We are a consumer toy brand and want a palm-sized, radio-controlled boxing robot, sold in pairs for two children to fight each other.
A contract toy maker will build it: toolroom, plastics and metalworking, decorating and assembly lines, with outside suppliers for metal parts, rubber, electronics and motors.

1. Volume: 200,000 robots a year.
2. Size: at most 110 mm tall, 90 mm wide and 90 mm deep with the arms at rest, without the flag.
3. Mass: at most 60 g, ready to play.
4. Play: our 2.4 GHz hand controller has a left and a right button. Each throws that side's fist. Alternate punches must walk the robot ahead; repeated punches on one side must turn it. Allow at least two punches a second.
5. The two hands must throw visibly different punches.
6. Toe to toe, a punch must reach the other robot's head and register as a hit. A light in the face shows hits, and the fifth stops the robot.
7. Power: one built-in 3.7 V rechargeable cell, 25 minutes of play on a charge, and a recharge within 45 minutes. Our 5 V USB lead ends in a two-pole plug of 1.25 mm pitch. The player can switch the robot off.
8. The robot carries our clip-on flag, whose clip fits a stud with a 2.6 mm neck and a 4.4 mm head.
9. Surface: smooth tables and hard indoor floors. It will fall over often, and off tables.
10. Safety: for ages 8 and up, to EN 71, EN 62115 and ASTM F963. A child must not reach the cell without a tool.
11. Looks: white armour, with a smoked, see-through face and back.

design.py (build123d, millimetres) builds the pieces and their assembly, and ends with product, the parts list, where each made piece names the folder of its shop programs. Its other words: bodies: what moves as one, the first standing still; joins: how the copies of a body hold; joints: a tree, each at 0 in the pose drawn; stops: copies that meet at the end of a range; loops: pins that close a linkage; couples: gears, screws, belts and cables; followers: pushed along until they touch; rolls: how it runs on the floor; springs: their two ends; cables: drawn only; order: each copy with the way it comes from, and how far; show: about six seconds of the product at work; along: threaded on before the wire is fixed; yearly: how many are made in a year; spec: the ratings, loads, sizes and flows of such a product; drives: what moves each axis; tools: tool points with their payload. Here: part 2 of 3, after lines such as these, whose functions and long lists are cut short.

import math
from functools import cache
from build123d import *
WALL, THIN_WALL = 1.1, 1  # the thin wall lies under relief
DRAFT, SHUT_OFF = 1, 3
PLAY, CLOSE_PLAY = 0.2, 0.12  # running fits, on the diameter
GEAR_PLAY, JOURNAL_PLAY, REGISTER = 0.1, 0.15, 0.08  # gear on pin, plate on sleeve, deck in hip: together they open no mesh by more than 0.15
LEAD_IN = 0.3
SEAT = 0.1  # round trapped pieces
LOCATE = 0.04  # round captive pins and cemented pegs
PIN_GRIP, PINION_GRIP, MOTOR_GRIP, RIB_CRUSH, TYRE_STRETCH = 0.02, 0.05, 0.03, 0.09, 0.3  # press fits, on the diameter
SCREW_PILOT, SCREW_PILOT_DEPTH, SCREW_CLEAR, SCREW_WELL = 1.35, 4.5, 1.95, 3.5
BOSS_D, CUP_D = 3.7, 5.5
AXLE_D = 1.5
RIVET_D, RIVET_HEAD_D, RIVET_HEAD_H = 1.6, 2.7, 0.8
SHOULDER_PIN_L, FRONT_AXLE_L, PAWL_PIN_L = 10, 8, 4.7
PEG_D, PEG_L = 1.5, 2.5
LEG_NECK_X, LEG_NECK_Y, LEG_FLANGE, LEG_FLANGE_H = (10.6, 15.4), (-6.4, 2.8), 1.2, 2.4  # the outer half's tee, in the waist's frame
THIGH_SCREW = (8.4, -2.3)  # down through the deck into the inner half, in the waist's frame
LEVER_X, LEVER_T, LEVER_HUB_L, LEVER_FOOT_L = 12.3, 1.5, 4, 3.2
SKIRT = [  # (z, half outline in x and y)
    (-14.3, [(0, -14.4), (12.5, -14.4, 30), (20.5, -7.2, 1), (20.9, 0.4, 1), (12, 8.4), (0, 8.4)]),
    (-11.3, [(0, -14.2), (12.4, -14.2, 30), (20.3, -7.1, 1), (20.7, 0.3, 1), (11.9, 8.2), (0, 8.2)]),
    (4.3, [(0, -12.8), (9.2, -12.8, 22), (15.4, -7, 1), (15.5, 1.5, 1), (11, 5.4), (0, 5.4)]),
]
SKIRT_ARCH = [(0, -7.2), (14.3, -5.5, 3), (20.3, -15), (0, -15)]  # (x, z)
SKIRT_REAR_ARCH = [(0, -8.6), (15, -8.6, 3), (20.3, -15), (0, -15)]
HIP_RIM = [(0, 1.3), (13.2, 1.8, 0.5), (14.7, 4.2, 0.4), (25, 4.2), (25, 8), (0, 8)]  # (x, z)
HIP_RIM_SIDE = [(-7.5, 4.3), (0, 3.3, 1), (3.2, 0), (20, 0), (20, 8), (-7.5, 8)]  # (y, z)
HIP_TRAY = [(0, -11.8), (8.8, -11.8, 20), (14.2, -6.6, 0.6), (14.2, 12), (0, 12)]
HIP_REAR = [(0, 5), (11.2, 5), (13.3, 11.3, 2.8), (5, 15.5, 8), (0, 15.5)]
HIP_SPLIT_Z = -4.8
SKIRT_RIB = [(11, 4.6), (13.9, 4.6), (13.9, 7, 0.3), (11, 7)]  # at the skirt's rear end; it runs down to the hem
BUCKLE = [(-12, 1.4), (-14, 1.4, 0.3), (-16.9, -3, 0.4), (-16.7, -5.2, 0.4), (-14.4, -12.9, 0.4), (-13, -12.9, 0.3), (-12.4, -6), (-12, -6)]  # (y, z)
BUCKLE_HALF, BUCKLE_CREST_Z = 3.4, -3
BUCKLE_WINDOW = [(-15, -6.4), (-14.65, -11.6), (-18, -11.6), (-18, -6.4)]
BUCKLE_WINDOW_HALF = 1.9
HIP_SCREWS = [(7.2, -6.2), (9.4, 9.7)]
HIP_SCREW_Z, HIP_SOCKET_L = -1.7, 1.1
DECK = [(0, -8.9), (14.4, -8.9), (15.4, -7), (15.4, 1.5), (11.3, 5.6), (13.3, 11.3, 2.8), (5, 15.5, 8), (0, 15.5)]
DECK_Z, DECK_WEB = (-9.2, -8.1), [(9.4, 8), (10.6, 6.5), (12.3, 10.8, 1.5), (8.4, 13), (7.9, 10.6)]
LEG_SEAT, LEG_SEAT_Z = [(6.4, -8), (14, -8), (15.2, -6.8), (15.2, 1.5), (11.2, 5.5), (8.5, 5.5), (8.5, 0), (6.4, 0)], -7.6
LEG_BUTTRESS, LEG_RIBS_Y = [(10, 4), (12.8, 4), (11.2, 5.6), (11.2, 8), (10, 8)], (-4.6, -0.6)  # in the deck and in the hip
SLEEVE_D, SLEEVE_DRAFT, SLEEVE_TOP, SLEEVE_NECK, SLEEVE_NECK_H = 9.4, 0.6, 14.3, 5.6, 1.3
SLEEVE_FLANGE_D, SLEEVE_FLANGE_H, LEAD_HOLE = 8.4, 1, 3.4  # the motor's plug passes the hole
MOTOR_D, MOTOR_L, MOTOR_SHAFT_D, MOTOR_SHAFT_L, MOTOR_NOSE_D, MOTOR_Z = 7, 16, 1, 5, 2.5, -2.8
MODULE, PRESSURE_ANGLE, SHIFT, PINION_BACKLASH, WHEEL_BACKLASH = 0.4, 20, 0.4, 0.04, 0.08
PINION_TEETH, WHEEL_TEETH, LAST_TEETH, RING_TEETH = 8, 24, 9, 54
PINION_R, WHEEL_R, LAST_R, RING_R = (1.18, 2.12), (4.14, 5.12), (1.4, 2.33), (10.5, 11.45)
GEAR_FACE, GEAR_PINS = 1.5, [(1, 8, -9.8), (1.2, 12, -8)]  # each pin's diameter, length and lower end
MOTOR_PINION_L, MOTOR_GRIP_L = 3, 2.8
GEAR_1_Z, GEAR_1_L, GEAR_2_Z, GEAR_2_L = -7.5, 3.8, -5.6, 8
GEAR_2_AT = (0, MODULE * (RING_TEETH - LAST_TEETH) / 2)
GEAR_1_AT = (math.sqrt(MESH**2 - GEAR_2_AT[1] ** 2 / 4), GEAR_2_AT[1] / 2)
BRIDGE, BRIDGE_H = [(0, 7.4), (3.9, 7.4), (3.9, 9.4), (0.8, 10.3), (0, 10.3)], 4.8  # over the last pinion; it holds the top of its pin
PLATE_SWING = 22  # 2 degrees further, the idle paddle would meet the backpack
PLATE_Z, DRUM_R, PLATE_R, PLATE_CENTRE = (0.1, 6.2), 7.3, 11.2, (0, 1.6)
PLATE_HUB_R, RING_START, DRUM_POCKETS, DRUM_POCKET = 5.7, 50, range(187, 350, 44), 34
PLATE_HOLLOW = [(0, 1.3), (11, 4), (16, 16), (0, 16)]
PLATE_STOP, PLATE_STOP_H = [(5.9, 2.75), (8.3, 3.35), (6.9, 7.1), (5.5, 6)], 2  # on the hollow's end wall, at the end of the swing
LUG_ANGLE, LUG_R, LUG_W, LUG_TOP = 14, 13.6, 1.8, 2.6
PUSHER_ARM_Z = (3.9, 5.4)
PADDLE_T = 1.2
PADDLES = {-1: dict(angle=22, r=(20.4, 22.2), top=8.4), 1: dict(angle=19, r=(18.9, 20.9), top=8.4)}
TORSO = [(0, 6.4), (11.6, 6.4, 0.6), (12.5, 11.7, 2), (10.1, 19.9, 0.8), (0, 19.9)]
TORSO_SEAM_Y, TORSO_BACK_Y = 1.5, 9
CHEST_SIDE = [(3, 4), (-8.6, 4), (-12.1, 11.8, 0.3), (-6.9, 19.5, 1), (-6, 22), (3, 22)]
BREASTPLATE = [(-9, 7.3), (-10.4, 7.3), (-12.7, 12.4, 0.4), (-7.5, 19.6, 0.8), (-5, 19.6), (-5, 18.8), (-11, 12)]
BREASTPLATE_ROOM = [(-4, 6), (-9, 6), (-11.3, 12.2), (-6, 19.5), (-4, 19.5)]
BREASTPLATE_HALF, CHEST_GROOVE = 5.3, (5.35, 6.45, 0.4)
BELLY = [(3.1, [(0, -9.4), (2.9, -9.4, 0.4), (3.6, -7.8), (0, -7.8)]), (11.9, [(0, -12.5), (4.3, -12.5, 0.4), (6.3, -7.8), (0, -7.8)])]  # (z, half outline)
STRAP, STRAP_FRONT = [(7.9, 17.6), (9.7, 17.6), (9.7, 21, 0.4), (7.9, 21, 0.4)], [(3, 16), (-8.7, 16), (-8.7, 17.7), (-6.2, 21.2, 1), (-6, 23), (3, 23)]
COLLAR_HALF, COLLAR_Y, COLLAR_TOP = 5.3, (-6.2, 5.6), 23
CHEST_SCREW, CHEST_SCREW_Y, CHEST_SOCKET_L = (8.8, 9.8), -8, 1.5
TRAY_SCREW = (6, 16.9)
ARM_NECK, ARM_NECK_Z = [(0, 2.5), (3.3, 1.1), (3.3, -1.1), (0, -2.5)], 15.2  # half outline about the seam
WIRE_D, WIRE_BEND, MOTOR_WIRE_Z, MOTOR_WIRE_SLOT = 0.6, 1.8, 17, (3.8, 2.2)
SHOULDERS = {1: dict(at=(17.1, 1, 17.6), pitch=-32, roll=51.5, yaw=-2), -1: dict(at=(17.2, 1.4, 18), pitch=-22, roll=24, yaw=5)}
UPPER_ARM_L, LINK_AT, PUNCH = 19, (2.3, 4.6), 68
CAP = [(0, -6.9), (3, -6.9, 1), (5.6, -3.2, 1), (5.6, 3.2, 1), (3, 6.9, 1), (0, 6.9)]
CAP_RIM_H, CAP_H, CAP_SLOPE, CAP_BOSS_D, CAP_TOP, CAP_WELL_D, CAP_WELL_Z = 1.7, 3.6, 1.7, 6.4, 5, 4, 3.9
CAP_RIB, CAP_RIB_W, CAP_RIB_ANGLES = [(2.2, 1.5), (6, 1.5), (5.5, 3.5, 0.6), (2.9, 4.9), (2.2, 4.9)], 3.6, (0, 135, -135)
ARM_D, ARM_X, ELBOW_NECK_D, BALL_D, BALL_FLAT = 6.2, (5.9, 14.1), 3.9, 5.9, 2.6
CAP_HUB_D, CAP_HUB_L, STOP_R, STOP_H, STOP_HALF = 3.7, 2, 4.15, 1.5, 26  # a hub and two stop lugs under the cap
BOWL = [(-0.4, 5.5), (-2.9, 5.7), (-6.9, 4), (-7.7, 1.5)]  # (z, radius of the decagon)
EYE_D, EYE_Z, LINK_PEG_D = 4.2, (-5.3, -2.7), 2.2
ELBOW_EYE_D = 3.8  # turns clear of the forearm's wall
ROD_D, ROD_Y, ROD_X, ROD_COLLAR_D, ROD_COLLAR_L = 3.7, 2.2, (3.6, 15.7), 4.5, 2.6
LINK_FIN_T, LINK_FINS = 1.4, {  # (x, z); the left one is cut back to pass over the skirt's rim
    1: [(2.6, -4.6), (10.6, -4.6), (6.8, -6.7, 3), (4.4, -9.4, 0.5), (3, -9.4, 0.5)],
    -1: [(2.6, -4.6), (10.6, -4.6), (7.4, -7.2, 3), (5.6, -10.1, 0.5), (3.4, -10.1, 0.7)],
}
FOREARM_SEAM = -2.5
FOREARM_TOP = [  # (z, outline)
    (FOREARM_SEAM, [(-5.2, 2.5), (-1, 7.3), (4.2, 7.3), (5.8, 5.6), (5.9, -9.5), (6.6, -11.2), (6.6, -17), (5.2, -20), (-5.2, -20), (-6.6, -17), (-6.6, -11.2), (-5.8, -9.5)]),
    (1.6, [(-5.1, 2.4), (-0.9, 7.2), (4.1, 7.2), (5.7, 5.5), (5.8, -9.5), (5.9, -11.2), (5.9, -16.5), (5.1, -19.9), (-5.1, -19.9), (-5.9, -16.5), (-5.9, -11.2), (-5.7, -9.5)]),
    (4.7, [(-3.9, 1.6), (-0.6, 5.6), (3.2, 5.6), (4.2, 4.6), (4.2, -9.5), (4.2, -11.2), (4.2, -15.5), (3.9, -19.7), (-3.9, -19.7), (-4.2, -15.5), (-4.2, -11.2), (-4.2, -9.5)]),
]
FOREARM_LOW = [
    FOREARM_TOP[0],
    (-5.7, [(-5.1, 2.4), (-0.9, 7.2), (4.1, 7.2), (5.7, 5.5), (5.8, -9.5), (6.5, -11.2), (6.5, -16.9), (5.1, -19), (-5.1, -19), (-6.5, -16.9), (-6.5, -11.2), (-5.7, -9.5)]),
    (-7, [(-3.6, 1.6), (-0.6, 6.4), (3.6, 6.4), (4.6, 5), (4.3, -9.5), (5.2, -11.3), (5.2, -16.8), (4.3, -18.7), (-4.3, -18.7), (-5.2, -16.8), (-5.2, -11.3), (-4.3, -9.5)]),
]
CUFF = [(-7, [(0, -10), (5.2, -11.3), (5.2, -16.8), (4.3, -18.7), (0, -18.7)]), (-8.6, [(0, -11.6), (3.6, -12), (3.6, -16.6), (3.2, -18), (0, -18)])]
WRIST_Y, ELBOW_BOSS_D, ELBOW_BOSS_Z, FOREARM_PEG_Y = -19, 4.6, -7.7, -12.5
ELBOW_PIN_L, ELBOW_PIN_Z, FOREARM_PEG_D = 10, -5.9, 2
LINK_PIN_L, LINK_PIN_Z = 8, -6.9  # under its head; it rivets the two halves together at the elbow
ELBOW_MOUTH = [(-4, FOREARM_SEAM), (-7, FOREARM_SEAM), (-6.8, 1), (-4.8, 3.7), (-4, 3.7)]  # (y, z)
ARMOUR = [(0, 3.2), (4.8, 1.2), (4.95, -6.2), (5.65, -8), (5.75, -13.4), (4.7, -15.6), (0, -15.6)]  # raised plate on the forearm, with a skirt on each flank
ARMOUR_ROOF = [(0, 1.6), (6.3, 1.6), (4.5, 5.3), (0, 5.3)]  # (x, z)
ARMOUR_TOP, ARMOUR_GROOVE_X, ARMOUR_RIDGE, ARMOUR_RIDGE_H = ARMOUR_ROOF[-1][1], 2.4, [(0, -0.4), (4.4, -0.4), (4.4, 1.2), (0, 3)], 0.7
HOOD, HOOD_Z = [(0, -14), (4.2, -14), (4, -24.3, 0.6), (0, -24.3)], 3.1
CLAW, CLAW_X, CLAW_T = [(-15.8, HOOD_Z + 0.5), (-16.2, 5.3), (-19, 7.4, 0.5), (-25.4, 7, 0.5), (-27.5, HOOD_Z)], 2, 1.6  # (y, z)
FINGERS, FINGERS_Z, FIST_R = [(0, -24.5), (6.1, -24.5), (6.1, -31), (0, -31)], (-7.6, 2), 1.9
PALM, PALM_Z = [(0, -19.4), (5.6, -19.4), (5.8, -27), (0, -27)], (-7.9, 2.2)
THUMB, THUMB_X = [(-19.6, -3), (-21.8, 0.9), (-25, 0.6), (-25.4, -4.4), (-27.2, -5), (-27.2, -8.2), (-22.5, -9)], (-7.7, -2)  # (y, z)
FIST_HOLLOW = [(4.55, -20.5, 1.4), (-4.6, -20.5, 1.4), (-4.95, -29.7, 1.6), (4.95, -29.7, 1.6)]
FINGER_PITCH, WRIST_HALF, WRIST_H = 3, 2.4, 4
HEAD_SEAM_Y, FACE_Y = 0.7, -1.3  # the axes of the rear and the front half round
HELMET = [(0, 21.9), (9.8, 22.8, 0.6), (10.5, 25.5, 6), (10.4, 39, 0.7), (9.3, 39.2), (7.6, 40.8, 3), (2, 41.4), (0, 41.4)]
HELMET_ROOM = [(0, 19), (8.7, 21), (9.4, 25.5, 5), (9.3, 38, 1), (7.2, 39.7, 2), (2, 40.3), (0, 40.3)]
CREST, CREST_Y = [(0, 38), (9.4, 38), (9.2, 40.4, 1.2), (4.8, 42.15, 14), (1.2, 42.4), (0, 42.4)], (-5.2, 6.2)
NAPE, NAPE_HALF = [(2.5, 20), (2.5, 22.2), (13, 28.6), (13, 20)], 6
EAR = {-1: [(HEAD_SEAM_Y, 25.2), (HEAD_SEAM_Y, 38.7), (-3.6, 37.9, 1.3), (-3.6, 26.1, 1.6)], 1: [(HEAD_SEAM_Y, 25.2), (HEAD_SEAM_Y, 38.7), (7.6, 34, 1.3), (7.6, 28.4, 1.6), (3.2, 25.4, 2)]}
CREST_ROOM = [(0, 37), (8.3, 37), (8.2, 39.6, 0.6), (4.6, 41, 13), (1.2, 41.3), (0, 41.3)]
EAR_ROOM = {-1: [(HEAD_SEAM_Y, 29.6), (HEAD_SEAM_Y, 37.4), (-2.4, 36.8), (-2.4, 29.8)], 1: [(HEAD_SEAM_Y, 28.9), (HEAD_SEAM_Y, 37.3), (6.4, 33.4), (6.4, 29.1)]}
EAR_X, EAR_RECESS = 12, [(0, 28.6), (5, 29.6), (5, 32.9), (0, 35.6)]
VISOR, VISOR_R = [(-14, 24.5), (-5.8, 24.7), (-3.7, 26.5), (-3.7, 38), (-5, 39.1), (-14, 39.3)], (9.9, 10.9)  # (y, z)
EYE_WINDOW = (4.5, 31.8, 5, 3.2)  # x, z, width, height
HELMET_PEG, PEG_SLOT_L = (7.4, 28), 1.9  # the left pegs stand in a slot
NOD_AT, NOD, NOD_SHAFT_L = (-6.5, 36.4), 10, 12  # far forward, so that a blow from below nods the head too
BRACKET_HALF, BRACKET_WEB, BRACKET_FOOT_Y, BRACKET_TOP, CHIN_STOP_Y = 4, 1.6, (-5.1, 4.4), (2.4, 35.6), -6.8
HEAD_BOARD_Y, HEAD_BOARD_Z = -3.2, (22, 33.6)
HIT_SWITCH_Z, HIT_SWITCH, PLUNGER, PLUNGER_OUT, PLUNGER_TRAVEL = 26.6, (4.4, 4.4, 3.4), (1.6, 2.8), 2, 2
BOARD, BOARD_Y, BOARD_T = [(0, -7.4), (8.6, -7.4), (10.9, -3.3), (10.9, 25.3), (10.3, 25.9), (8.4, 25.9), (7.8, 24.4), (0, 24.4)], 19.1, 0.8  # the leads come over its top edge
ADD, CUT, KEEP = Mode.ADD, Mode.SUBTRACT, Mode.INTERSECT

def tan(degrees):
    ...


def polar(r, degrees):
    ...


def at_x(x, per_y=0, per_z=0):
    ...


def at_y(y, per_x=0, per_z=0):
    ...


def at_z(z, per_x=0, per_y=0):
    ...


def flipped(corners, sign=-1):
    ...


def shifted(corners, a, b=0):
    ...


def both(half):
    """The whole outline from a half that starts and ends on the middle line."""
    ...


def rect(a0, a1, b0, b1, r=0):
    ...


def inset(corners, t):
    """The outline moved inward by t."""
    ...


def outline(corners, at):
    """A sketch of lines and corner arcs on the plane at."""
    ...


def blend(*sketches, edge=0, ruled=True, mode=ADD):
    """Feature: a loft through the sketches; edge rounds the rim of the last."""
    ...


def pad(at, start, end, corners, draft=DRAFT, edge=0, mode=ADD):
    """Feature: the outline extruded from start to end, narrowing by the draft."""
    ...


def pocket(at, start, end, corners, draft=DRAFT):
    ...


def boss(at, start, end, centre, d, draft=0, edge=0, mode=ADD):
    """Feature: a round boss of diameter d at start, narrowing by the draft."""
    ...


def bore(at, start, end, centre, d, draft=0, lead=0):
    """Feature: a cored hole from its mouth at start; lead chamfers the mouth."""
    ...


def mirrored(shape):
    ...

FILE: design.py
# Hip and drive, in the waist's frame


def gear_outline(teeth, radii, shift, backlash, z):
    """Involute teeth between two radii; one points along +x. Inside the base circle each gap ends in a full round."""
    pitch_r = MODULE * teeth / 2
    base_r = pitch_r * math.cos(math.radians(PRESSURE_ANGLE))

    def involute(r):
        angle = math.acos(min(base_r / r, 1))
        return math.tan(angle) - angle

    thickness = MODULE * (math.pi / 2 + 2 * shift * tan(PRESSURE_ANGLE)) - backlash
    root, tip = radii
    start = max(root, base_r)
    base_half = thickness / (2 * pitch_r) + involute(pitch_r)
    gap_half = math.pi / teeth - base_half
    foot = root * math.cos(gap_half) / (1 - math.sin(gap_half)) if start > root else root
    flank = [(r, math.degrees(base_half - involute(r))) for r in (foot, start, (start + tip) / 2, tip)]
    edges = []
    for k in range(teeth):
        up, down, ahead = ([Vector(*polar(r, 360 * n / teeth + sign * half), z) for r, half in flank] for n, sign in ((k, -1), (k, 1), (k + 1, -1)))
        edges += [Edge.make_three_point_arc(*up[1:]), Edge.make_line(up[3], down[3]), Edge.make_three_point_arc(*down[1:])]
        if start > root:
            bottom = Vector(*polar(root, 360 * (k + 0.5) / teeth), z)
            edges += [Edge.make_line(up[0], up[1]), Edge.make_line(down[1], down[0]), Edge.make_three_point_arc(down[0], bottom, ahead[0])]
        else:
            edges.append(Edge.make_line(down[0], ahead[0]))
    return Face(Wire(edges))


def in_mesh(at, teeth, mate_at, mate_teeth, mate_angle):
    """The angle at which a gear stands in mesh with its mate."""
    line = math.degrees(math.atan2(mate_at[1] - at[1], mate_at[0] - at[0]))
    return line + (180 - mate_teeth * (mate_angle - line - 180)) / teeth


def hip_screws():
    return [(side * x, y) for x, y in HIP_SCREWS for side in (1, -1)]


@cache
def hip_skin():
    with BuildPart() as skin:
        blend(*[outline(both(half), at_z(z)) for z, half in SKIRT])
        pad(at_z, SKIRT[0][0], 0, inset(both(HIP_REAR), (SKIRT[0][0] - HIP_SPLIT_Z) * tan(DRAFT)), edge=0.4)
        pocket(at_y, -20, 20, both(HIP_RIM), 0)
        pocket(at_x, -25, 25, HIP_RIM_SIDE, 0)
        pocket(at_z, 0, 6, both(HIP_TRAY), -DRAFT)
        for side in (1, -1):
            pad(at_z, SKIRT[0][0], 0, flipped(inset(SKIRT_RIB, -0.1), side), 0.5)
        with BuildPart():
            pad(at_x, -BUCKLE_HALF - 1, BUCKLE_HALF + 1, BUCKLE, 0)
            blend(*[outline(rect(-half, half, -20, -10), at_z(z)) for z, half in ((-14, BUCKLE_HALF), (BUCKLE_CREST_Z, BUCKLE_HALF - 0.15), (2, BUCKLE_HALF - 0.5))], mode=KEEP)
        for at in hip_screws():
            bore(at_z, HIP_SCREW_Z, 1, at, SCREW_WELL)
        boss(at_z, 0, SLEEVE_TOP, (0, 0), SLEEVE_D, SLEEVE_DRAFT, edge=0.5)
        pad(at_z, SLEEVE_TOP, SLEEVE_TOP + SLEEVE_NECK_H, rect(-SLEEVE_NECK / 2, SLEEVE_NECK / 2, -SLEEVE_NECK / 2, SLEEVE_NECK / 2, 0.4), 0)
        boss(at_z, SLEEVE_TOP + SLEEVE_NECK_H, SLEEVE_TOP + SLEEVE_NECK_H + SLEEVE_FLANGE_H, (0, 0), SLEEVE_FLANGE_D, 2, edge=0.2)
        for side in (1, -1):
            with BuildPart(mode=Mode.PRIVATE) as stop:
                pad(at_z, 0, PLATE_STOP_H, flipped(PLATE_STOP, side), 0.5)
            add(stop.part.rotate(Axis.Z, side * PLATE_SWING))
        pad(at_z, 0, BRIDGE_H, both(BRIDGE), 0.5)
    return skin.part


def pinion_well():
    """The last pinion's way up through the hip's floor, to the bridge; its sides are flat, for the mould's shut-off."""
    octagon = [polar((LAST_R[1] + PLAY) / math.cos(math.pi / 8), 45 * (k + 0.5)) for k in range(8)]
    with BuildPart() as well:
        pad(at_z, GEAR_2_Z + GEAR_2_L + SEAT, -2 * WALL, shifted(octagon, *GEAR_2_AT), -SHUT_OFF)
    return well.part

def make_hip_shell():
    motor_top, gear_1_top = MOTOR_Z + MOTOR_L, GEAR_1_Z + GEAR_1_L
    with BuildPart() as hip:
        with BuildPart(mode=Mode.PRIVATE) as room:
            (low, _), (knee, wide), (high, narrow) = SKIRT
            under_floor = [tuple(a + (b - a) * (-WALL - knee) / (high - knee) for a, b in zip(p, q)) for p, q in zip(wide, narrow)]
            blend(*[outline(inset(both(half), THIN_WALL), at_z(z)) for z, half in ((low - 1, SKIRT[0][1]), (knee, wide), (-WALL, under_floor))])
            pad(at_z, HIP_SPLIT_Z - 1, -WALL, inset(both([(0, 0), (11.2, 0), *HIP_REAR[1:]]), THIN_WALL))
            pad(at_z, SKIRT[0][0], -WALL, rect(-BUCKLE_HALF + WALL, BUCKLE_HALF - WALL, BUCKLE[5][0] - 0.4, -10))
            for at in hip_screws():
                boss(at_z, 0, HIP_SCREW_Z - WALL - HIP_SOCKET_L, at, CUP_D + 0.1, 0.5, mode=CUT)
            boss(at_z, 0, MOTOR_Z + 0.2, (0, 0), SLEEVE_D + 0.2, DRAFT, mode=CUT)
            boss(at_z, 0, gear_1_top + 0.2, GEAR_1_AT, 3.9, DRAFT, mode=CUT)
            flank, crown = LEG_NECK_X[1] + SEAT, LEG_SEAT_Z + LEG_FLANGE_H + 0.3
            tee = [(LEVER_X, crown), (flank, crown), (flank, LEG_SEAT_Z + 0.5), (flank + 0.6, DECK_Z[1]), (LEVER_X, DECK_Z[1])]
            for side in (1, -1):
                with BuildPart(mode=CUT):  # these ribs back the top and the flank of the legs' tees
                    for y in LEG_RIBS_Y:
                        pad(at_z, 0, LEG_SEAT_Z, flipped(rect(LEVER_X + 1.3, 22, y - 0.6, y + 0.6), side), 0.5)
                    pocket(at_y, -9, 3, flipped(tee, side), 0)
        add(hip_skin())
        add(room.part, mode=CUT)
        with BuildPart(mode=CUT):
            pad(at_y, -20, -3, both(SKIRT_ARCH), 0)
            pad(at_x, -BUCKLE_HALF - 0.01, BUCKLE_HALF + 0.01, [(-21, -20), (-21, 0), *BUCKLE[:-5:-1], (BUCKLE[4][0], -20)], 0, mode=CUT)
        pocket(at_y, -3, 20, both(SKIRT_REAR_ARCH), 0)
        pocket(at_z, SKIRT[0][0] - 1, HIP_SPLIT_Z, both([(0, 2), (9, 2), (11.3, 5.2), (15, 11.3), (15, 17), (0, 17)]), -0.1)
        pocket(at_x, -BUCKLE_WINDOW_HALF, BUCKLE_WINDOW_HALF, BUCKLE_WINDOW, 0)
        bore(at_z, MOTOR_Z + 0.2, motor_top - MOTOR_GRIP_L, (0, 0), MOTOR_D + 0.24, 0.55, lead=0.2)
        bore(at_z, motor_top - MOTOR_GRIP_L, motor_top, (0, 0), MOTOR_D - MOTOR_GRIP, 0.55)
        with BuildPart(mode=Mode.PRIVATE) as rib:  # crush ribs centre the motor and keep it from turning
            crest = (MOTOR_D - RIB_CRUSH) / 2
            pad(at_y, -0.3, 0.3, [(crest + 0.3, MOTOR_Z + 0.5), (crest, MOTOR_Z + 1.1), (crest, motor_top - MOTOR_GRIP_L), (crest + 0.3, motor_top - MOTOR_GRIP_L)], 0)
        for angle in (30, 150, 270):
            add(rib.part.rotate(Axis.Z, angle))
        bore(at_z, motor_top, 20, (0, 0), LEAD_HOLE, lead=0.5)
        add(pinion_well(), mode=CUT)
        for at, mouth, (d, length, low) in zip((GEAR_1_AT, GEAR_2_AT), (gear_1_top + 0.2, GEAR_2_Z + GEAR_2_L + SEAT), GEAR_PINS):
            bore(at_z, mouth, low + length + PLAY, at, d + LOCATE, lead=LEAD_IN)
        for at in hip_screws():  # the two sockets beside the first gear locate the deck
            bore(at_z, HIP_SCREW_Z, HIP_SCREW_Z - WALL, at, SCREW_CLEAR)
            bore(at_z, HIP_SCREW_Z - WALL - HIP_SOCKET_L, HIP_SCREW_Z - WALL, at, BOSS_D + (REGISTER if at[0] > 0 else PLAY), lead=LEAD_IN)
        slot = [(LEVER_X - 1.15, -5.4), (LEVER_X + 1.15, -5.4), (LEVER_X + 1.15, 2.9), (LEVER_X + 0.7, 3.4), (LEVER_X - 1.15, 3.4)]
        for side in (1, -1):
            pocket(at_z, -8, 0.5, flipped(slot, side), 0.6)
            pocket(at_z, -WALL, 0.5 - WALL, flipped([(LEVER_X - 1.6, 0), (LEVER_X + 1.6, 0), (LEVER_X + 1.6, 3), (LEVER_X + 0.9, 3.8), (LEVER_X - 1.6, 3.8)], side), 45)
    return hip.part


def make_gear_deck():
    """Both legs hang in it, and it holds the lower ends of the gear pins."""
    low, floor = DECK_Z
    with BuildPart() as deck:
        pad(at_z, HIP_SPLIT_Z, low, both(DECK))
        pocket(at_z, floor, HIP_SPLIT_Z, inset(both(DECK), WALL), -0.6)
        for side in (1, -1):
            (front, rear), inner = LEG_NECK_Y, LEG_NECK_X[0] - 0.2
            with BuildPart():
                pad(at_z, floor, LEG_SEAT_Z, flipped(LEG_SEAT, side), 0)
                pad(at_z, floor, HIP_SPLIT_Z, flipped(LEG_BUTTRESS, side), 0.5)
                bore(at_z, floor, LEG_SEAT_Z, GEAR_1_AT, 2 * WHEEL_R[1] + 0.4)
            pocket(at_z, LEG_SEAT_Z, 0, flipped(rect(LEG_NECK_X[0] - 0.3, 20, front - LEG_FLANGE - PLAY, rear + LEG_FLANGE + PLAY), side), -0.5)
            mouth = [(14.6, front - SEAT), (15.6, front - 0.7), (20, front), (20, 6), (13, 6), (13, rear + 0.6), (12.4, rear + SEAT)]
            pocket(at_z, low, LEG_SEAT_Z, flipped([(inner, front - SEAT), *mouth, (inner, rear + SEAT)], side), 0)
            bore(at_z, LEG_SEAT_Z, low, (side * THIGH_SCREW[0], THIGH_SCREW[1]), SCREW_CLEAR)
        for at in hip_screws():
            boss(at_z, HIP_SCREW_Z - WALL - HIP_SOCKET_L, low, at, BOSS_D, -0.5)
            boss(at_z, HIP_SCREW_Z - WALL - HIP_SOCKET_L, HIP_SCREW_Z - WALL, at, BOSS_D, edge=LEAD_IN)
            if at[1] > 0:  # a web to the wall
                pad(at_z, floor, HIP_SPLIT_Z, flipped(DECK_WEB, math.copysign(1, at[0])), 0.5)
            bore(at_z, HIP_SCREW_Z - WALL, HIP_SCREW_Z - WALL - SCREW_PILOT_DEPTH, at, SCREW_PILOT, lead=0.2)
        for at, top, (d, _, end) in zip((GEAR_1_AT, GEAR_2_AT), (GEAR_1_Z, GEAR_2_Z), GEAR_PINS):
            boss(at_z, end - 0.9, top - SEAT, at, 3.2, 0.5)
            bore(at_z, top - SEAT, end, at, d + LOCATE, lead=LEAD_IN)
        bore(at_z, GEAR_1_Z - SEAT, HIP_SPLIT_Z, GEAR_1_AT, 2 * WHEEL_R[1] + 0.4)
        with BuildPart():  # the motor's seat
            boss(at_z, floor, MOTOR_Z - SEAT, (0, 0), MOTOR_D + 0.6, DRAFT)
            bore(at_z, floor, MOTOR_Z, (0, 0), 2 * PINION_R[1] + 0.7, -DRAFT)
            pad(at_z, floor, MOTOR_Z, [(0, 0), polar(9, 150), polar(9, 235), polar(9, 320)], mode=KEEP)
    return deck.part


def pinion(teeth, radii, start, end):
    """Feature: a pinion whose teeth are chamfered at the end that slides into mesh."""
    with BuildPart() as feature:
        extrude(gear_outline(teeth, radii, SHIFT, PINION_BACKLASH, start), abs(end - start), dir=(0, 0, end - start))
        boss(at_z, start, end, (0, 0), 2 * (radii[1] + SEAT), edge=LEAD_IN + SEAT, mode=KEEP)
    add(feature.part)


def make_motor_pinion():
    with BuildPart() as gear:
        pinion(PINION_TEETH, PINION_R, MOTOR_PINION_L, 0)
        bore(at_z, MOTOR_PINION_L, 0, (0, 0), MOTOR_SHAFT_D - PINION_GRIP, lead=LEAD_IN)
    return gear.part


def compound_gear(teeth, radii, length, pin_d):
    with BuildPart() as gear:
        extrude(gear_outline(WHEEL_TEETH, WHEEL_R, -SHIFT, WHEEL_BACKLASH, 0), GEAR_FACE, dir=(0, 0, 1))
        pinion(teeth, radii, GEAR_FACE, length)
        bore(at_z, 0, length, (0, 0), pin_d + GEAR_PLAY, lead=LEAD_IN)
    return gear.part


def make_first_gear():
    return compound_gear(PINION_TEETH, PINION_R, GEAR_1_L, GEAR_PINS[0][0])


def make_second_gear():
    return compound_gear(LAST_TEETH, LAST_R, GEAR_2_L, GEAR_PINS[1][0])


def pusher_arm(side):
    """The plan of the arm that carries a paddle."""
    angle, (inner, outer) = PADDLES[side]["angle"], PADDLES[side]["r"]
    back = angle + math.degrees(PADDLE_T / outer)
    return flipped([polar(10, 38), (*polar(15, angle + 11), 6), polar(inner, angle), polar(outer, angle), polar(outer, back), (*polar(16.6, angle + 21), 9), polar(10, 56)], side)


def plate_room():
    """The hollow under the plate, with the sector of the ring gear."""
    low, top = PLATE_Z
    with BuildPart() as room:
        extrude(gear_outline(RING_TEETH, RING_R, SHIFT, -WHEEL_BACKLASH, low), top - WALL - low, dir=(0, 0, 1))
        pad(at_z, low, top - WALL, both([(0, 0), polar(20, RING_START), (0, 20)]), 0, mode=KEEP)
        with BuildPart():
            boss(at_z, low, top - WALL, (0, 0), 2 * RING_R[0] + SEAT, 0.5)
            pad(at_z, low, top - WALL, both(PLATE_HOLLOW), 0.5, mode=KEEP)
            pocket(at_z, low, top - WALL, both([(0, 0), polar(20, RING_START), (0, 20)]), 0)
        boss(at_z, low, top, (0, 0), 2 * PLATE_HUB_R, -0.5, mode=CUT)
        for start in DRUM_POCKETS:  # the ribs between them bear on the sleeve, and they hold its grease
            inner, outer, end = SLEEVE_D / 2 - 0.5, DRUM_R - 0.8, start + DRUM_POCKET
            pad(at_z, low, top - 2 * WALL, [polar(inner, start), (*polar(outer, start), 0.4), (*polar(outer, end), 0.4), polar(inner, end)], 0.5)
    return room.part


def make_rotary_plate():
    low, top = PLATE_Z
    with BuildPart() as plate:
        boss(at_z, low, top, PLATE_CENTRE, 2 * PLATE_R, 0.5)
        pad(at_z, low, top, both([(0, 0), polar(16, LUG_ANGLE), (16, 16), (0, 16)]), 0.5, mode=KEEP)
        boss(at_z, low, top, (0, 0), 2 * DRUM_R, 0.5)
        for side in (1, -1):
            lug = [polar(10, LUG_ANGLE), polar(LUG_R, LUG_ANGLE), polar(LUG_R, LUG_ANGLE + math.degrees(LUG_W / LUG_R)), polar(10, LUG_ANGLE + 14)]
            pad(at_z, low, LUG_TOP, flipped(lug, side), 0.5)
            pad(at_z, *PUSHER_ARM_Z, pusher_arm(side), 0)
            angle, (inner, outer), height = PADDLES[side].values()
            back = angle + math.degrees(PADDLE_T / outer)
            pad(at_z, PUSHER_ARM_Z[1], height, flipped([polar(inner, angle), polar(outer, angle), polar(outer, back), polar(inner, back + 0.5)], side), 0.5)
        add(plate_room(), mode=CUT)
        bore(at_z, low, top, (0, 0), SLEEVE_D + JOURNAL_PLAY, SLEEVE_DRAFT, lead=LEAD_IN)
    return plate.part


# Torso, in the waist's frame. way is -1 for the front and 1 for the rear half.

TORSO_SLOPE = (TORSO[3][0] - TORSO[2][0]) / (TORSO[3][1] - TORSO[2][1])


def torso_flank(out):
    """The plane that lies out mm beyond the torso's sloping side, for (y, z) outlines."""
    return at_x(TORSO[2][0] - TORSO_SLOPE * TORSO[2][1] + out, per_z=TORSO_SLOPE)


def arm_neck(grow=0):
    return shifted(inset(both(ARM_NECK), -grow), TORSO_SEAM_Y, ARM_NECK_Z)


@cache
def torso_skin(way):
    with BuildPart() as skin:
        if way < 0:
            pad(at_y, TORSO_SEAM_Y, -14, both(TORSO))
            pad(at_x, -14, 14, CHEST_SIDE, 0, mode=KEEP)
            x0, x1, depth = CHEST_GROOVE
            for side in (1, -1):
                with BuildPart(mode=CUT):
                    pad(at_x, side * x0, side * x1, rect(-15, -5.5, 5, 21), 0)
                    pad(at_x, -14, 14, inset(CHEST_SIDE, depth), 0, mode=CUT)
            with BuildPart():
                pad(at_x, -6, 6, BREASTPLATE, 0)
                pad(at_y, -4, -14, rect(-BREASTPLATE_HALF - 0.15, BREASTPLATE_HALF + 0.15, 5, 22), mode=KEEP)
            blend(*[outline(both(half), at_z(z, per_y=0.02 * sign)) for (z, half), sign in zip(BELLY, (-1, 1))])
            for side in (1, -1):
                with BuildPart():
                    pad(at_y, TORSO_SEAM_Y, -9, flipped(STRAP, side))
                    pad(at_x, -14, 14, STRAP_FRONT, 0, mode=KEEP)
                bore(at_y, CHEST_SCREW_Y, -14, (side * CHEST_SCREW[0], CHEST_SCREW[1]), SCREW_WELL - 0.1, -0.5)
        else:
            pad(at_y, TORSO_SEAM_Y, TORSO_BACK_Y, both(TORSO))
            for side in (1, -1):
                pad(at_y, TORSO_SEAM_Y, TORSO_BACK_Y, flipped(STRAP, side))
                bore(at_y, TORSO_BACK_Y, TORSO_BACK_Y - SCREW_PILOT_DEPTH, (side * TRAY_SCREW[0], TRAY_SCREW[1]), SCREW_PILOT + 0.04, 0.6, lead=0.2)
                bore(at_y, TORSO_BACK_Y, CHEST_SCREW_Y + WALL + SCREW_PILOT_DEPTH + 1.2, (side * CHEST_SCREW[0], CHEST_SCREW[1]), 2, 1)
        pad(at_y, TORSO_SEAM_Y, COLLAR_Y[way > 0], rect(-COLLAR_HALF, COLLAR_HALF, 19, COLLAR_TOP, 0.6), edge=0.5)
    return skin.part


def open_seat(half_width, end, way):
    """The plan of a square seat that is open to the seam, with a lead-in there."""
    mouth = [(half_width + 0.4, TORSO_SEAM_Y - way), (half_width + 0.4, TORSO_SEAM_Y), (half_width + 0.05, TORSO_SEAM_Y + way * 0.6)]
    return both([(0, mouth[0][1]), *mouth, (half_width, end), (0, end)])


def torso_half(way):
    floor, roof = TORSO[0][1], TORSO[-1][1]
    with BuildPart() as half:
        with BuildPart(mode=Mode.PRIVATE) as room:
            pad(at_y, TORSO_SEAM_Y, TORSO_BACK_Y - WALL if way > 0 else -14, inset(both(TORSO), WALL))
            if way < 0:
                pad(at_x, -14, 14, inset(CHEST_SIDE, WALL + 0.1), 0, mode=KEEP)
                with BuildPart():
                    pad(at_x, -5, 5, BREASTPLATE_ROOM, 0)
                    pad(at_y, -4, -14, both([(0, 7.7), (2.9, 7.7), (4, 12), (4, 18.6), (0, 18.6)]), mode=KEEP)
            shelf = TRAY_SCREW[0] if way > 0 else 4.4
            pad(at_y, 12 * way, TORSO_SEAM_Y - way, inset(rect(-shelf, shelf, SLEEVE_TOP, SLEEVE_TOP + SLEEVE_NECK_H), -0.04 if way < 0 else 0), 0.55, mode=CUT)
            for side in (1, -1):
                at = (side * CHEST_SCREW[0], CHEST_SCREW[1])
                if way < 0:
                    boss(at_y, CHEST_SCREW_Y + WALL + CHEST_SOCKET_L, -14, at, CUP_D + 0.1, -0.5, mode=CUT)
                else:
                    boss(at_y, TORSO_BACK_Y, TORSO_BACK_Y - SCREW_PILOT_DEPTH - 1, (side * TRAY_SCREW[0], TRAY_SCREW[1]), BOSS_D + 0.3, DRAFT, mode=CUT)
                    pad(at_y, TORSO_BACK_Y, TORSO_SEAM_Y, flipped([(at[0] * side - 1.5, floor), (13, floor), (13, at[1] + 1.2), (at[0] * side - 1.5, at[1])], side), mode=CUT)
        add(torso_skin(way))
        add(room.part, mode=CUT)
        for side in (1, -1):
            at = (side * CHEST_SCREW[0], CHEST_SCREW[1])
            if way < 0:
                bore(at_y, CHEST_SCREW_Y, CHEST_SCREW_Y + WALL, at, SCREW_CLEAR)
                bore(at_y, CHEST_SCREW_Y + WALL + CHEST_SOCKET_L, CHEST_SCREW_Y + WALL, at, BOSS_D + PLAY, lead=LEAD_IN)  # takes the rear half's boss
            else:
                with BuildPart():
                    boss(at_y, TORSO_BACK_Y - 0.5, CHEST_SCREW_Y + WALL, at, BOSS_D + 0.3, 0.55, edge=LEAD_IN)
                    bore(at_y, TORSO_BACK_Y, CHEST_SCREW_Y + WALL + SCREW_PILOT_DEPTH + 1.2, at, 2, 1)
                    bore(at_y, CHEST_SCREW_Y + WALL, CHEST_SCREW_Y + WALL + SCREW_PILOT_DEPTH, at, SCREW_PILOT + 0.04, 0.6, lead=0.2)
            pocket(at_x, side * 8.2, side * 14, arm_neck(SEAT / 2), 0)
        bore(at_z, floor - 1, floor + WALL + 0.4, (0, 0), SLEEVE_D)
        if way > 0:
            pocket(at_z, floor - 1, floor + WALL + 0.4, rect(-4.5, 4.5, 0, TORSO_SEAM_Y + 0.1), 0)
            width, height = MOTOR_WIRE_SLOT
            pocket(at_y, TORSO_BACK_Y - WALL, TORSO_BACK_Y, rect(-width / 2, width / 2, roof - WALL - 0.15 - height, roof - WALL - 0.15, 0.4), 0)
        else:
            pocket(at_z, floor - 1, floor + WALL + 0.4, both([(0, 0), (SLEEVE_D / 2, 0), (SLEEVE_D / 2 + LEAD_IN, 2), (0, 2)]), 0)
        neck = (SLEEVE_NECK + SEAT) / 2
        pocket(at_z, SLEEVE_TOP - 0.5, SLEEVE_TOP + SLEEVE_NECK_H + 0.5, open_seat(neck, way * neck, way), 0)
        pocket(at_z, roof - WALL - 0.5, COLLAR_TOP + 1, open_seat(BRACKET_HALF + SEAT, BRACKET_FOOT_Y[way > 0] + way * SEAT / 2, way), 0)
    return half.part


def make_chest_shell():
    return torso_half(-1)


def make_rear_torso():
    return torso_half(1)


# Arms, drawn for the left side


def shoulder(side):
    """The frame of one arm's base; for side -1 it is the mirror image that is meant."""
    (x, y, z), pitch, roll, yaw = SHOULDERS[side].values()
    return Location((side * x, y, z), (pitch, side * roll, side * yaw))


def left_shoulder(side):
    at, pitch, roll, yaw = SHOULDERS[side].values()
    return Location(at, (pitch, roll, yaw))


def sector(inner, outer, start, end):
    """An outline round the origin, between two radii and two angles."""
    angles = (start, (start + end) / 2, end)
    inside, outside = ([Vector(*polar(r, a)) for a in angles] for r in (inner, outer))
    return Face(Wire([Edge.make_three_point_arc(*outside), Edge.make_line(outside[2], inside[2]), Edge.make_three_point_arc(*inside), Edge.make_line(inside[0], outside[0])]))


def base_twist(side):
    """The turn about the shoulder pin that lays the base's y axis in the torso's flank."""
    flank = Plane(left_shoulder(side)).to_local_coords(left_shoulder(side).position + Vector(1, 0, -TORSO_SLOPE))
    return math.degrees(math.atan(flank.Y / flank.X))


def base_hollows():
    """The link's bay, the seats of hub and pin, the stop lugs' track and two corings."""
    hub_r, seat, track = CAP_HUB_D / 2 + PLAY, -CAP_HUB_L - SEAT / 2, (-PUNCH - STOP_HALF, 180 + STOP_HALF)
    (x, y), shelf = LINK_AT, EYE_Z[0] - SEAT
    with BuildPart(mode=Mode.PRIVATE) as hollows:
        boss(at_z, shelf, 1, LINK_AT, EYE_D + 0.6, -DRAFT)
        pad(at_z, shelf, 1, [(x, y - EYE_D / 2 - 0.2), (x + 0.9, 1.2), (6, -5.5), (10, -5.5), (10, 10), (x - 1, 10), (x - 1, y)], -DRAFT)
        pad(at_z, -9, shelf, [(3.7, 2.8), (3.8, 0), (4.9, -3), (10, -3), (10, 3.6)], -DRAFT)
        boss(at_z, 0, CAP_WELL_Z + PLAY - SHOULDER_PIN_L, (0, 0), RIVET_D - PIN_GRIP)
        boss(at_z, 0, seat, (0, 0), 2 * hub_r)
        boss(at_z, seat, seat - 0.3, (0, 0), RIVET_D + 0.4, 45)
        extrude(sector(hub_r - 0.5, STOP_R + PLAY, *track), seat, dir=(0, 0, 1))
        for start, end in ((track[0] + 4, -35), (112, track[1] - 4)):
            extrude(sector(hub_r + 0.1, STOP_R, start, end), 4, dir=(0, 0, -1), taper=5)
        pad(at_z, BOWL[0][0], 3, rect(-7, 7, -7, 7), 0)
    return hollows.part


def arm_base(side):
    """The faceted bowl under the shoulder cap, with the flange that the torso traps."""
    untwist = Rot(0, 0, -base_twist(side))
    from_waist = untwist * left_shoulder(side).inverse()
    (x, y), shelf = LINK_AT, EYE_Z[0] - SEAT
    with BuildPart(mode=Mode.PRIVATE) as torso:
        blend(outline(rect(-15, 15, 2, 30), torso_flank(SEAT)), outline(rect(-15, 15, 2, 30), torso_flank(-8)))
    with BuildPart(mode=Mode.PRIVATE) as flange:
        blend(outline(arm_neck(), torso_flank(-WALL - 0.3)), outline(arm_neck(), torso_flank(2.6)))
        if side < 0:  # this bowl stands clear of the flank
            blend(outline(arm_neck(0.6), torso_flank(SEAT)), outline(arm_neck(0.3), torso_flank(3.4)))
        blend(*[outline(arm_neck(grow), torso_flank(-WALL - depth)) for grow, depth in ((0.7, 0.2), (0.7 + LEAD_IN, 0.2 + LEAD_IN), (0.9, 1.2))])
        split(bisect_by=Plane.XY.offset(TORSO[-1][1] - WALL - PLAY), keep=Keep.BOTTOM)
    with BuildPart(mode=Mode.PRIVATE) as lip:  # carries the rear link
        blend(*[outline([(x - half - 2.2, 0), (x + half - 0.4, 0), (x + half - 0.6, y + 1.6, 1.4), (x - half + 0.6, y + 2, 1.4)], at_z(z)) for z, half in ((shelf, 2.4), (shelf - 1.6, 2.1))])
    with BuildPart() as base:
        blend(*[outline([polar(r, 36 * k) for k in range(10)], at_z(z)) for z, r in BOWL])
        add(lip.part.moved(untwist))
        add(torso.part.moved(from_waist), mode=CUT)
        add(flange.part.moved(from_waist))
        add(base_hollows().moved(untwist), mode=CUT)
        boss(at_z, shelf, EYE_Z[1] + 2.3, tuple((untwist * Pos(x, y)).position)[:2], LINK_PEG_D, edge=0.3)
    return base.part


def make_left_arm_base():
    return arm_base(1)


def make_right_arm_base():
    return mirrored(arm_base(-1))


def make_upper_arm():
    """Shoulder cap, rod and elbow ball; the same piece serves both arms."""
    cap, r = both(CAP), ARM_D / 2
    with BuildPart() as arm:
        blend(outline(cap, at_z(0)), outline(inset(cap, 0.1), at_z(CAP_RIM_H)), edge=0.5)
        blend(outline(inset(cap, 0.7), at_z(CAP_RIM_H)), outline(inset(cap, 0.7 + CAP_SLOPE), at_z(CAP_H)))
        boss(at_z, CAP_RIM_H, CAP_TOP, (0, 0), CAP_BOSS_D + 0.6, 6, edge=0.2)
        with BuildPart(mode=Mode.PRIVATE) as rib:
            pad(at_y, -CAP_RIB_W / 2, CAP_RIB_W / 2, CAP_RIB, 0)
            pad(at_z, CAP_RIB[0][1], CAP_TOP, rect(0, 9, -CAP_RIB_W / 2, CAP_RIB_W / 2), 14, mode=KEEP)
        for angle in CAP_RIB_ANGLES:
            add(rib.part.rotate(Axis.Z, angle))
        boss(at_x, ARM_X[0], ARM_X[1], (0, 0), ARM_D, edge=0.4)
        with BuildPart():
            boss(at_x, 3, ARM_X[0], (0, 0), ARM_D - 0.3)
            split(bisect_by=Plane.XY)
        boss(at_x, ARM_X[1], UPPER_ARM_L, (0, 0), ELBOW_NECK_D)
        with BuildPart():
            with Locations((UPPER_ARM_L, 0)):
                Sphere(BALL_D / 2)
                Box(BALL_D, BALL_D, 2 * BALL_FLAT, mode=KEEP)
        pad(at_z, -r + 0.5, -r - 0.8, rect(8, 13.3, -0.55, 0.55), 0)
        for side in (1, -1):  # cored from below
            pocket(at_z, 1.4, -r, rect(6.9, 13.1, side * 0.6, side * 1.85), -DRAFT)
        for start in (38, 218):
            extrude(sector(2, 4.3, start, start + 104), 2, dir=(0, 0, 1), mode=CUT)
        boss(at_z, 0, -CAP_HUB_L, (0, 0), CAP_HUB_D, edge=0.2)
        for middle in (0, 180):
            extrude(sector(CAP_HUB_D / 2 - 0.3, STOP_R, middle - STOP_HALF, middle + STOP_HALF), STOP_H, dir=(0, 0, -1))
        bore(at_z, CAP_WELL_Z, CAP_TOP + 1, (0, 0), CAP_WELL_D)
        bore(at_z, CAP_WELL_Z, -CAP_HUB_L, (0, 0), RIVET_D + CLOSE_PLAY, lead=0.2)
        bore(at_z, -BALL_FLAT, BALL_FLAT, (UPPER_ARM_L, 0), AXLE_D + CLOSE_PLAY, lead=0.2)
    return arm.part


def rear_link(side):
    """About its pivot on the base; the paddle strikes its fin."""
    mid = sum(EYE_Z) / 2
    with BuildPart() as link:
        for x, eye, hole, end, way in ((0, EYE_D, LINK_PEG_D, ROD_X[0], 1), (UPPER_ARM_L, ELBOW_EYE_D, RIVET_D, ROD_X[1], -1)):
            boss(at_z, *EYE_Z, (x, 0), eye)
            pad(at_z, *EYE_Z, [(x, -1.2), (end + way * 0.3, ROD_Y - 1.2), (end + way * 0.3, ROD_Y + 1.2), (end - way * 1.6, ROD_Y + 1.2, 1.5), (x - way * 0.6, 1.2)], 0)
            bore(at_z, *EYE_Z, (x, 0), hole + CLOSE_PLAY, lead=0.2)
        boss(at_x, *ROD_X, (ROD_Y, mid), ROD_D)
        boss(at_x, ROD_X[0], ROD_X[0] + ROD_COLLAR_L, (ROD_Y, mid), ROD_COLLAR_D)
        with BuildPart():
            pad(at_y, 0, ROD_Y + 1, LINK_FINS[side], 0)
            pad(at_z, mid, -11, rect(-5, 20, ROD_Y - LINK_FIN_T / 2, ROD_Y + LINK_FIN_T / 2), mode=KEEP)
    return link.part


def make_left_rear_link():
    return rear_link(1)


def make_right_rear_link():
    return mirrored(rear_link(-1))

@cache
def forearm_skin(way):
    """way is 1 for the upper and -1 for the lower half; the origin is the elbow."""
    with BuildPart() as skin:
        blend(*[outline(corners, at_z(z)) for z, corners in (FOREARM_TOP if way > 0 else FOREARM_LOW)])
        if way > 0:
            with BuildPart():
                pad(at_z, ARMOUR_ROOF[0][1], ARMOUR_TOP, both(ARMOUR))
                pad(at_y, -20, 5, both(ARMOUR_ROOF), 0, mode=KEEP)
            pad(at_z, ARMOUR_TOP, ARMOUR_TOP + ARMOUR_RIDGE_H, both(ARMOUR_RIDGE), 25)
            for side in (1, -1):
                pocket(at_z, ARMOUR_TOP - 0.25, 6, flipped(rect(ARMOUR_GROOVE_X - 0.3, ARMOUR_GROOVE_X + 0.3, -15, -0.7), side), -10)
            pad(at_z, FOREARM_SEAM, 5, inset(both(HOOD), -0.15), edge=0.4)
            for side in (1, -1):
                with BuildPart():
                    pad(at_x, side * CLAW_X - 1, side * CLAW_X + 1, CLAW, 0)
                    pad(at_z, HOOD_Z, 8, rect(side * CLAW_X - CLAW_T / 2, side * CLAW_X + CLAW_T / 2, -30, -10), mode=KEEP)
        else:
            blend(*[outline(both(half), at_z(z)) for z, half in CUFF])
            for at in ((0, 0), LINK_AT):
                boss(at_z, -5.5, ELBOW_BOSS_Z, at, ELBOW_BOSS_D, 3, edge=0.3)
    return skin.part


def forearm_room(half, cuff, rise):
    """The plan of the hollow, which widens in the cuff."""
    wrist = WRIST_Y + WALL + rise
    return both([(0, 0), (half, 0), (half, -9.7), (cuff, -11.4), (cuff, -16.4), (cuff - 0.8, wrist), (0, wrist)])


def forearm_roof(way):
    return (FOREARM_TOP if way > 0 else FOREARM_LOW)[-1][0] - way * THIN_WALL


def forearm_openings(way):
    """The mouth at the elbow and the room under the hood; their edges lean for the mould's shut-off."""
    seam = FOREARM_SEAM
    with BuildPart() as openings:
        mouth = [(3.9, -2), (3.9, 10), (-9, 10), (-9, -5.8), (-3, -4.7)] if way > 0 else [(4.6, -2), (4.6, 5.6), (9, 5.6), (9, 10), (-9, 10), (-9, -6.2), (-3, -5)]
        pad(at_z, seam, forearm_roof(way), mouth, SHUT_OFF)
        pad(at_x, -9, -3, ELBOW_MOUTH if way > 0 else [*ELBOW_MOUTH[:2], (-5.6, -5.4), (-4, -5.4)], 0)
        if way > 0:
            pad(at_x, -9, 9, [(WRIST_Y + 0.15, seam), (WRIST_Y - 0.15, HOOD_Z - 0.4), (WRIST_Y - 0.8, HOOD_Z), (-30, HOOD_Z), (-30, seam)], 0)
        pad(at_z, seam, seam + way * 8, rect(-8, 8, -29.5, 9), 2 * SHUT_OFF, mode=KEEP)
    return openings.part


def forearm_half(way):
    seam, roof = FOREARM_SEAM, forearm_roof(way)
    with BuildPart() as half:
        add(forearm_skin(way))
        add(forearm_openings(way), mode=CUT)
        if way > 0:
            pocket(at_z, HOOD_Z, HOOD_Z + 0.8, rect(-3.1, 3.1, HOOD[-1][1] + WALL, WRIST_Y - 0.8, 0.5), 5)
            blend(*[outline(forearm_room(wide, cuff, rise), at_z(z)) for z, wide, cuff, rise in ((seam, 4.7, 5.5, 0), (1.5, 4.6, 4.85, 0.1), (roof, 3.6, 3.7, 0.2))], mode=CUT)
            pocket(at_z, roof, ARMOUR_TOP - WALL - 0.1, rect(-3.5, 3.5, -15, -2.2), 20)
        else:
            pocket(at_x, -8, 8, rect(-30, WRIST_Y, -9, seam), 0)
            blend(*[outline(forearm_room(wide, cuff, rise), at_z(z)) for z, wide, cuff, rise in ((seam, 4.7, 5.5, 0), (-5.3, 4.6, 5.4, 0.05), (roof, 4, 4.8, 0.1))], mode=CUT)
            pocket(at_z, roof, CUFF[1][0] + THIN_WALL, rect(-4.3, 4.3, -17.5, -11.3), 30)
        pocket(at_y, WRIST_Y - 1, WRIST_Y + WALL + 0.5, rect(-WRIST_HALF - SEAT / 2, WRIST_HALF + SEAT / 2, seam - (WRIST_H + SEAT) / 2, seam + (WRIST_H + SEAT) / 2), 0)
        if way > 0:
            boss(at_z, roof, BALL_FLAT + SEAT, (0, 0), BOSS_D)
            boss(at_z, roof, EYE_Z[1] + PLAY, LINK_AT, 3.5, 0.5)
            boss(at_z, ARMOUR_TOP - WALL, seam, (0, FOREARM_PEG_Y), FOREARM_PEG_D + 2.1, DRAFT)
            bore(at_z, seam, roof, (0, FOREARM_PEG_Y), FOREARM_PEG_D + 0.05, 0.5, lead=LEAD_IN)
            bore(at_z, BALL_FLAT + SEAT, ELBOW_PIN_Z + ELBOW_PIN_L + PLAY, (0, 0), AXLE_D + LOCATE, lead=0.2)
            bore(at_z, EYE_Z[1] + PLAY, roof, LINK_AT, RIVET_D - PIN_GRIP, lead=0.2)
        else:
            boss(at_z, roof, -BALL_FLAT - SEAT, (0, 0), BOSS_D)
            boss(at_z, roof, EYE_Z[0] - SEAT, LINK_AT, BOSS_D)
            boss(at_z, CUFF[1][0] + THIN_WALL, seam, (0, FOREARM_PEG_Y), FOREARM_PEG_D + 1, DRAFT)
            boss(at_z, seam, seam + PEG_L, (0, FOREARM_PEG_Y), FOREARM_PEG_D - LOCATE, edge=LEAD_IN)
            bore(at_z, -BALL_FLAT - SEAT, ELBOW_PIN_Z, (0, 0), AXLE_D + LOCATE, lead=LEAD_IN)
            bore(at_z, LINK_PIN_Z, ELBOW_BOSS_Z, LINK_AT, RIVET_HEAD_D + PLAY)
            bore(at_z, LINK_PIN_Z, EYE_Z[0], LINK_AT, RIVET_D + CLOSE_PLAY)
    return half.part


@cache
def make_left_forearm_top():
    return forearm_half(1)


@cache
def make_left_forearm_bottom():
    return forearm_half(-1)


def make_right_forearm_top():
    return mirrored(make_left_forearm_top())


def make_right_forearm_bottom():
    return mirrored(make_left_forearm_bottom())


def cushion(plan, low, high, r):
    """Feature: a rounded block that is widest on the forearm's seam."""
    with BuildPart() as block:
        for z in (low, high):
            pad(at_z, FOREARM_SEAM, z, [(x, y, r + 0.3) for x, y in plan], 2, edge=r)
    add(block.part)


@cache
def make_left_fist():
    seam, front = FOREARM_SEAM, FINGERS[-1][1]
    with BuildPart() as fist:
        cushion(both(FINGERS), *FINGERS_Z, FIST_R)
        cushion(both(PALM), *PALM_Z, FIST_R + 0.3)
        with BuildPart():
            pad(at_x, THUMB_X[1], THUMB_X[0], [(y, z, 1.3) for y, z in THUMB], 0, edge=1)
        for k in (-1, 0, 1):
            x = k * FINGER_PITCH
            pocket(at_z, FINGERS_Z[0], FINGERS_Z[1], [(x, front + 0.5), (x - 0.8, front - 0.5), (x + 0.8, front - 0.5)], 0)
        pad(at_y, PALM[0][1] - 1, WRIST_Y + WALL + 0.3, rect(-WRIST_HALF, WRIST_HALF, seam - WRIST_H / 2, seam + WRIST_H / 2), 0)
        pad(at_y, WRIST_Y + WALL + 0.2, WRIST_Y + 2 * WALL + 0.2, rect(-WRIST_HALF - 1.2, WRIST_HALF + 1.2, seam - WRIST_H / 2, seam + WRIST_H / 2), 0)
        blend(outline(FIST_HOLLOW, at_z(PALM_Z[0] - 2)), outline(inset(FIST_HOLLOW, 0.15), at_z(FINGERS_Z[1] - THIN_WALL)), edge=0.8, mode=CUT)
    return fist.part


def make_right_fist():
    return mirrored(make_left_fist())


# Head, in the waist's frame. way is -1 for the face and 1 for the back.


def half_round(profile, way):
    """Feature: half of the head's oval, from the seam round the face or the back."""
    axis_y = HEAD_SEAM_Y if way > 0 else FACE_Y
    with BuildPart() as oval:
        revolve(outline(flipped(profile, way), at_y(axis_y)), Axis((0, axis_y, 0), (0, 0, 1)), 180)
        if way < 0:
            pad(at_y, FACE_Y, HEAD_SEAM_Y, both(profile), 0)
    return oval.part


def visor_shape(inner, outer, shrink=0):
    with BuildPart() as shape:
        boss(at_z, 20, 42, (0, FACE_Y), 2 * outer)
        boss(at_z, 20, 42, (0, FACE_Y), 2 * inner, mode=CUT)
        pad(at_x, -13, 13, inset(VISOR, shrink), 0, mode=KEEP)
    return shape.part


@cache
def helmet_skin(way):
    with BuildPart() as skin:
        add(half_round(HELMET, way))
        with BuildPart():
            add(half_round(CREST, way))
            pad(at_x, -12, 12, [(CREST_Y[0] - 0.6, 37), (CREST_Y[1] + 0.6, 37), (CREST_Y[1], 44), (CREST_Y[0], 44)], 0, mode=KEEP)
        if way > 0:
            with BuildPart():
                boss(at_z, 28.8, 38.4, (0, HEAD_SEAM_Y), 2 * HELMET[2][0] + 0.9)
                pad(at_y, 5, 14, rect(-NAPE_HALF, NAPE_HALF, 29, 38.2, 0.5), mode=KEEP)
            pocket(at_x, -12, 12, NAPE, 0)
        for side in (1, -1):
            with BuildPart() as ear:
                loft([outline(EAR[way], at_x(side * 7.5)), outline(EAR[way], at_x(side * (EAR_X + way * 0.03 * HEAD_SEAM_Y), per_y=-side * way * 0.03))], ruled=True)
                fillet([e for e in ear.faces().sort_by(Axis.X)[-(side > 0)].edges() if abs(e.center().Y - HEAD_SEAM_Y) > 0.01], 1)
        if way < 0:
            add(visor_shape(VISOR_R[0], 12), mode=CUT)
    return skin.part


def helmet_half(way):
    nod_y, nod_z = NOD_AT
    with BuildPart() as half:
        with BuildPart(mode=Mode.PRIVATE) as room:
            add(half_round(HELMET_ROOM if way > 0 else [(min(r, VISOR_R[0] - 1), *rest) for r, *rest in HELMET_ROOM], way))
            pad(at_y, HEAD_SEAM_Y, CREST_Y[way > 0] - way * 1.5, both(CREST_ROOM), 2)
            if way > 0:
                with BuildPart():
                    boss(at_z, 30.2, 37.1, (0, HEAD_SEAM_Y), 2 * HELMET[2][0] + 0.9 - 2 * WALL)
                    pad(at_y, 5, 14, rect(WALL - NAPE_HALF, NAPE_HALF - WALL, 30.2, 37.1), mode=KEEP)
            for side in (1, -1):
                pad(at_x, side * 6.4, side * (EAR_X - (1.6 if way > 0 else WALL + 0.1)), EAR_ROOM[way], 0)
                x, z = HELMET_PEG
                if way < 0:  # cheeks that hold the shaft
                    boss(at_y, -12, HEAD_SEAM_Y, (side * x, z), (PEG_SLOT_L if side > 0 else PEG_D) + 2.1, 0.6, mode=CUT)
                    pad(at_y, -12, nod_y, flipped(rect(BRACKET_HALF + 0.4, BRACKET_HALF + 1.8, nod_z - 2.2, 42), side), 0.5, mode=CUT)
                    pad(at_y, -12, nod_y, flipped(rect(BRACKET_HALF + 1, NOD_SHAFT_L / 2 + WALL, nod_z - 1.4, nod_z + 1.4), side), 0.5, mode=CUT)
                else:
                    pad(at_y, 12, HEAD_SEAM_Y, flipped(rect(x - 1, EAR_X, z - 1, z + 1, 0.6), side), 0.5, mode=CUT)
                    pad(at_y, 12, HEAD_SEAM_Y, flipped(rect(BRACKET_HALF + 0.4, BRACKET_HALF + 1.8, nod_z - 1.6, 42), side), 0.5, mode=CUT)
            if way < 0:  # the lug that works the hit switch
                pad(at_y, -12, HEAD_BOARD_Y - BOARD_T - HIT_SWITCH[2] - PLUNGER_OUT, rect(-1.9, 1.9, HIT_SWITCH_Z - 0.2, HIT_SWITCH_Z + 1), 0, mode=CUT)
            else:  # this rib rests on the bracket
                pad(at_y, HEAD_SEAM_Y, 12, rect(-0.5, 0.5, BRACKET_TOP[1], 42), -0.5, mode=CUT)
        add(helmet_skin(way))
        add(room.part, mode=CUT)
        for side in (1, -1):
            at = (side * HELMET_PEG[0], HELMET_PEG[1])
            if way > 0:
                pad(at_y, HEAD_SEAM_Y, nod_y, flipped(rect(BRACKET_HALF + 0.5, BRACKET_HALF + 1.7, nod_z - 1.5, nod_z + 1.5), side), 0.5)
                boss(at_y, HEAD_SEAM_Y, HEAD_SEAM_Y - PEG_L, at, PEG_D - LOCATE, edge=0.2)
                pocket(at_x, side * (EAR_X - 0.5), side * 13, EAR_RECESS, 0)
            else:
                if side < 0:
                    bore(at_y, HEAD_SEAM_Y, -12, at, PEG_D, lead=0.2)
                else:
                    pocket(at_y, HEAD_SEAM_Y, -12, shifted(rect(-PEG_SLOT_L / 2, PEG_SLOT_L / 2, -PEG_D / 2, PEG_D / 2, PEG_D / 2), *at), 0)
                x, z, width, height = EYE_WINDOW
                pocket(at_y, -4, -12, rect(side * x - width / 2, side * x + width / 2, z - height / 2, z + height / 2, height / 2))
        bore(at_x, -NOD_SHAFT_L / 2 - SEAT, NOD_SHAFT_L / 2 + SEAT, NOD_AT, AXLE_D + LOCATE)
    return half.part


def make_helmet_front():
    return helmet_half(-1)


def make_helmet_back():
    return helmet_half(1)


def make_visor():
    with BuildPart() as visor:
        add(visor_shape(*VISOR_R, shrink=SEAT))
        for side in (1, -1):
            x, z = side * HELMET_PEG[0], HELMET_PEG[1]
            y = FACE_Y - math.sqrt(VISOR_R[0] ** 2 - x**2)
            with BuildPart():
                boss(at_y, y - 2, y + PEG_L + 0.5, (x, z), PEG_D - LOCATE, edge=0.2)
                boss(at_z, 20, 42, (0, FACE_Y), sum(VISOR_R), mode=KEEP)
    return visor.part
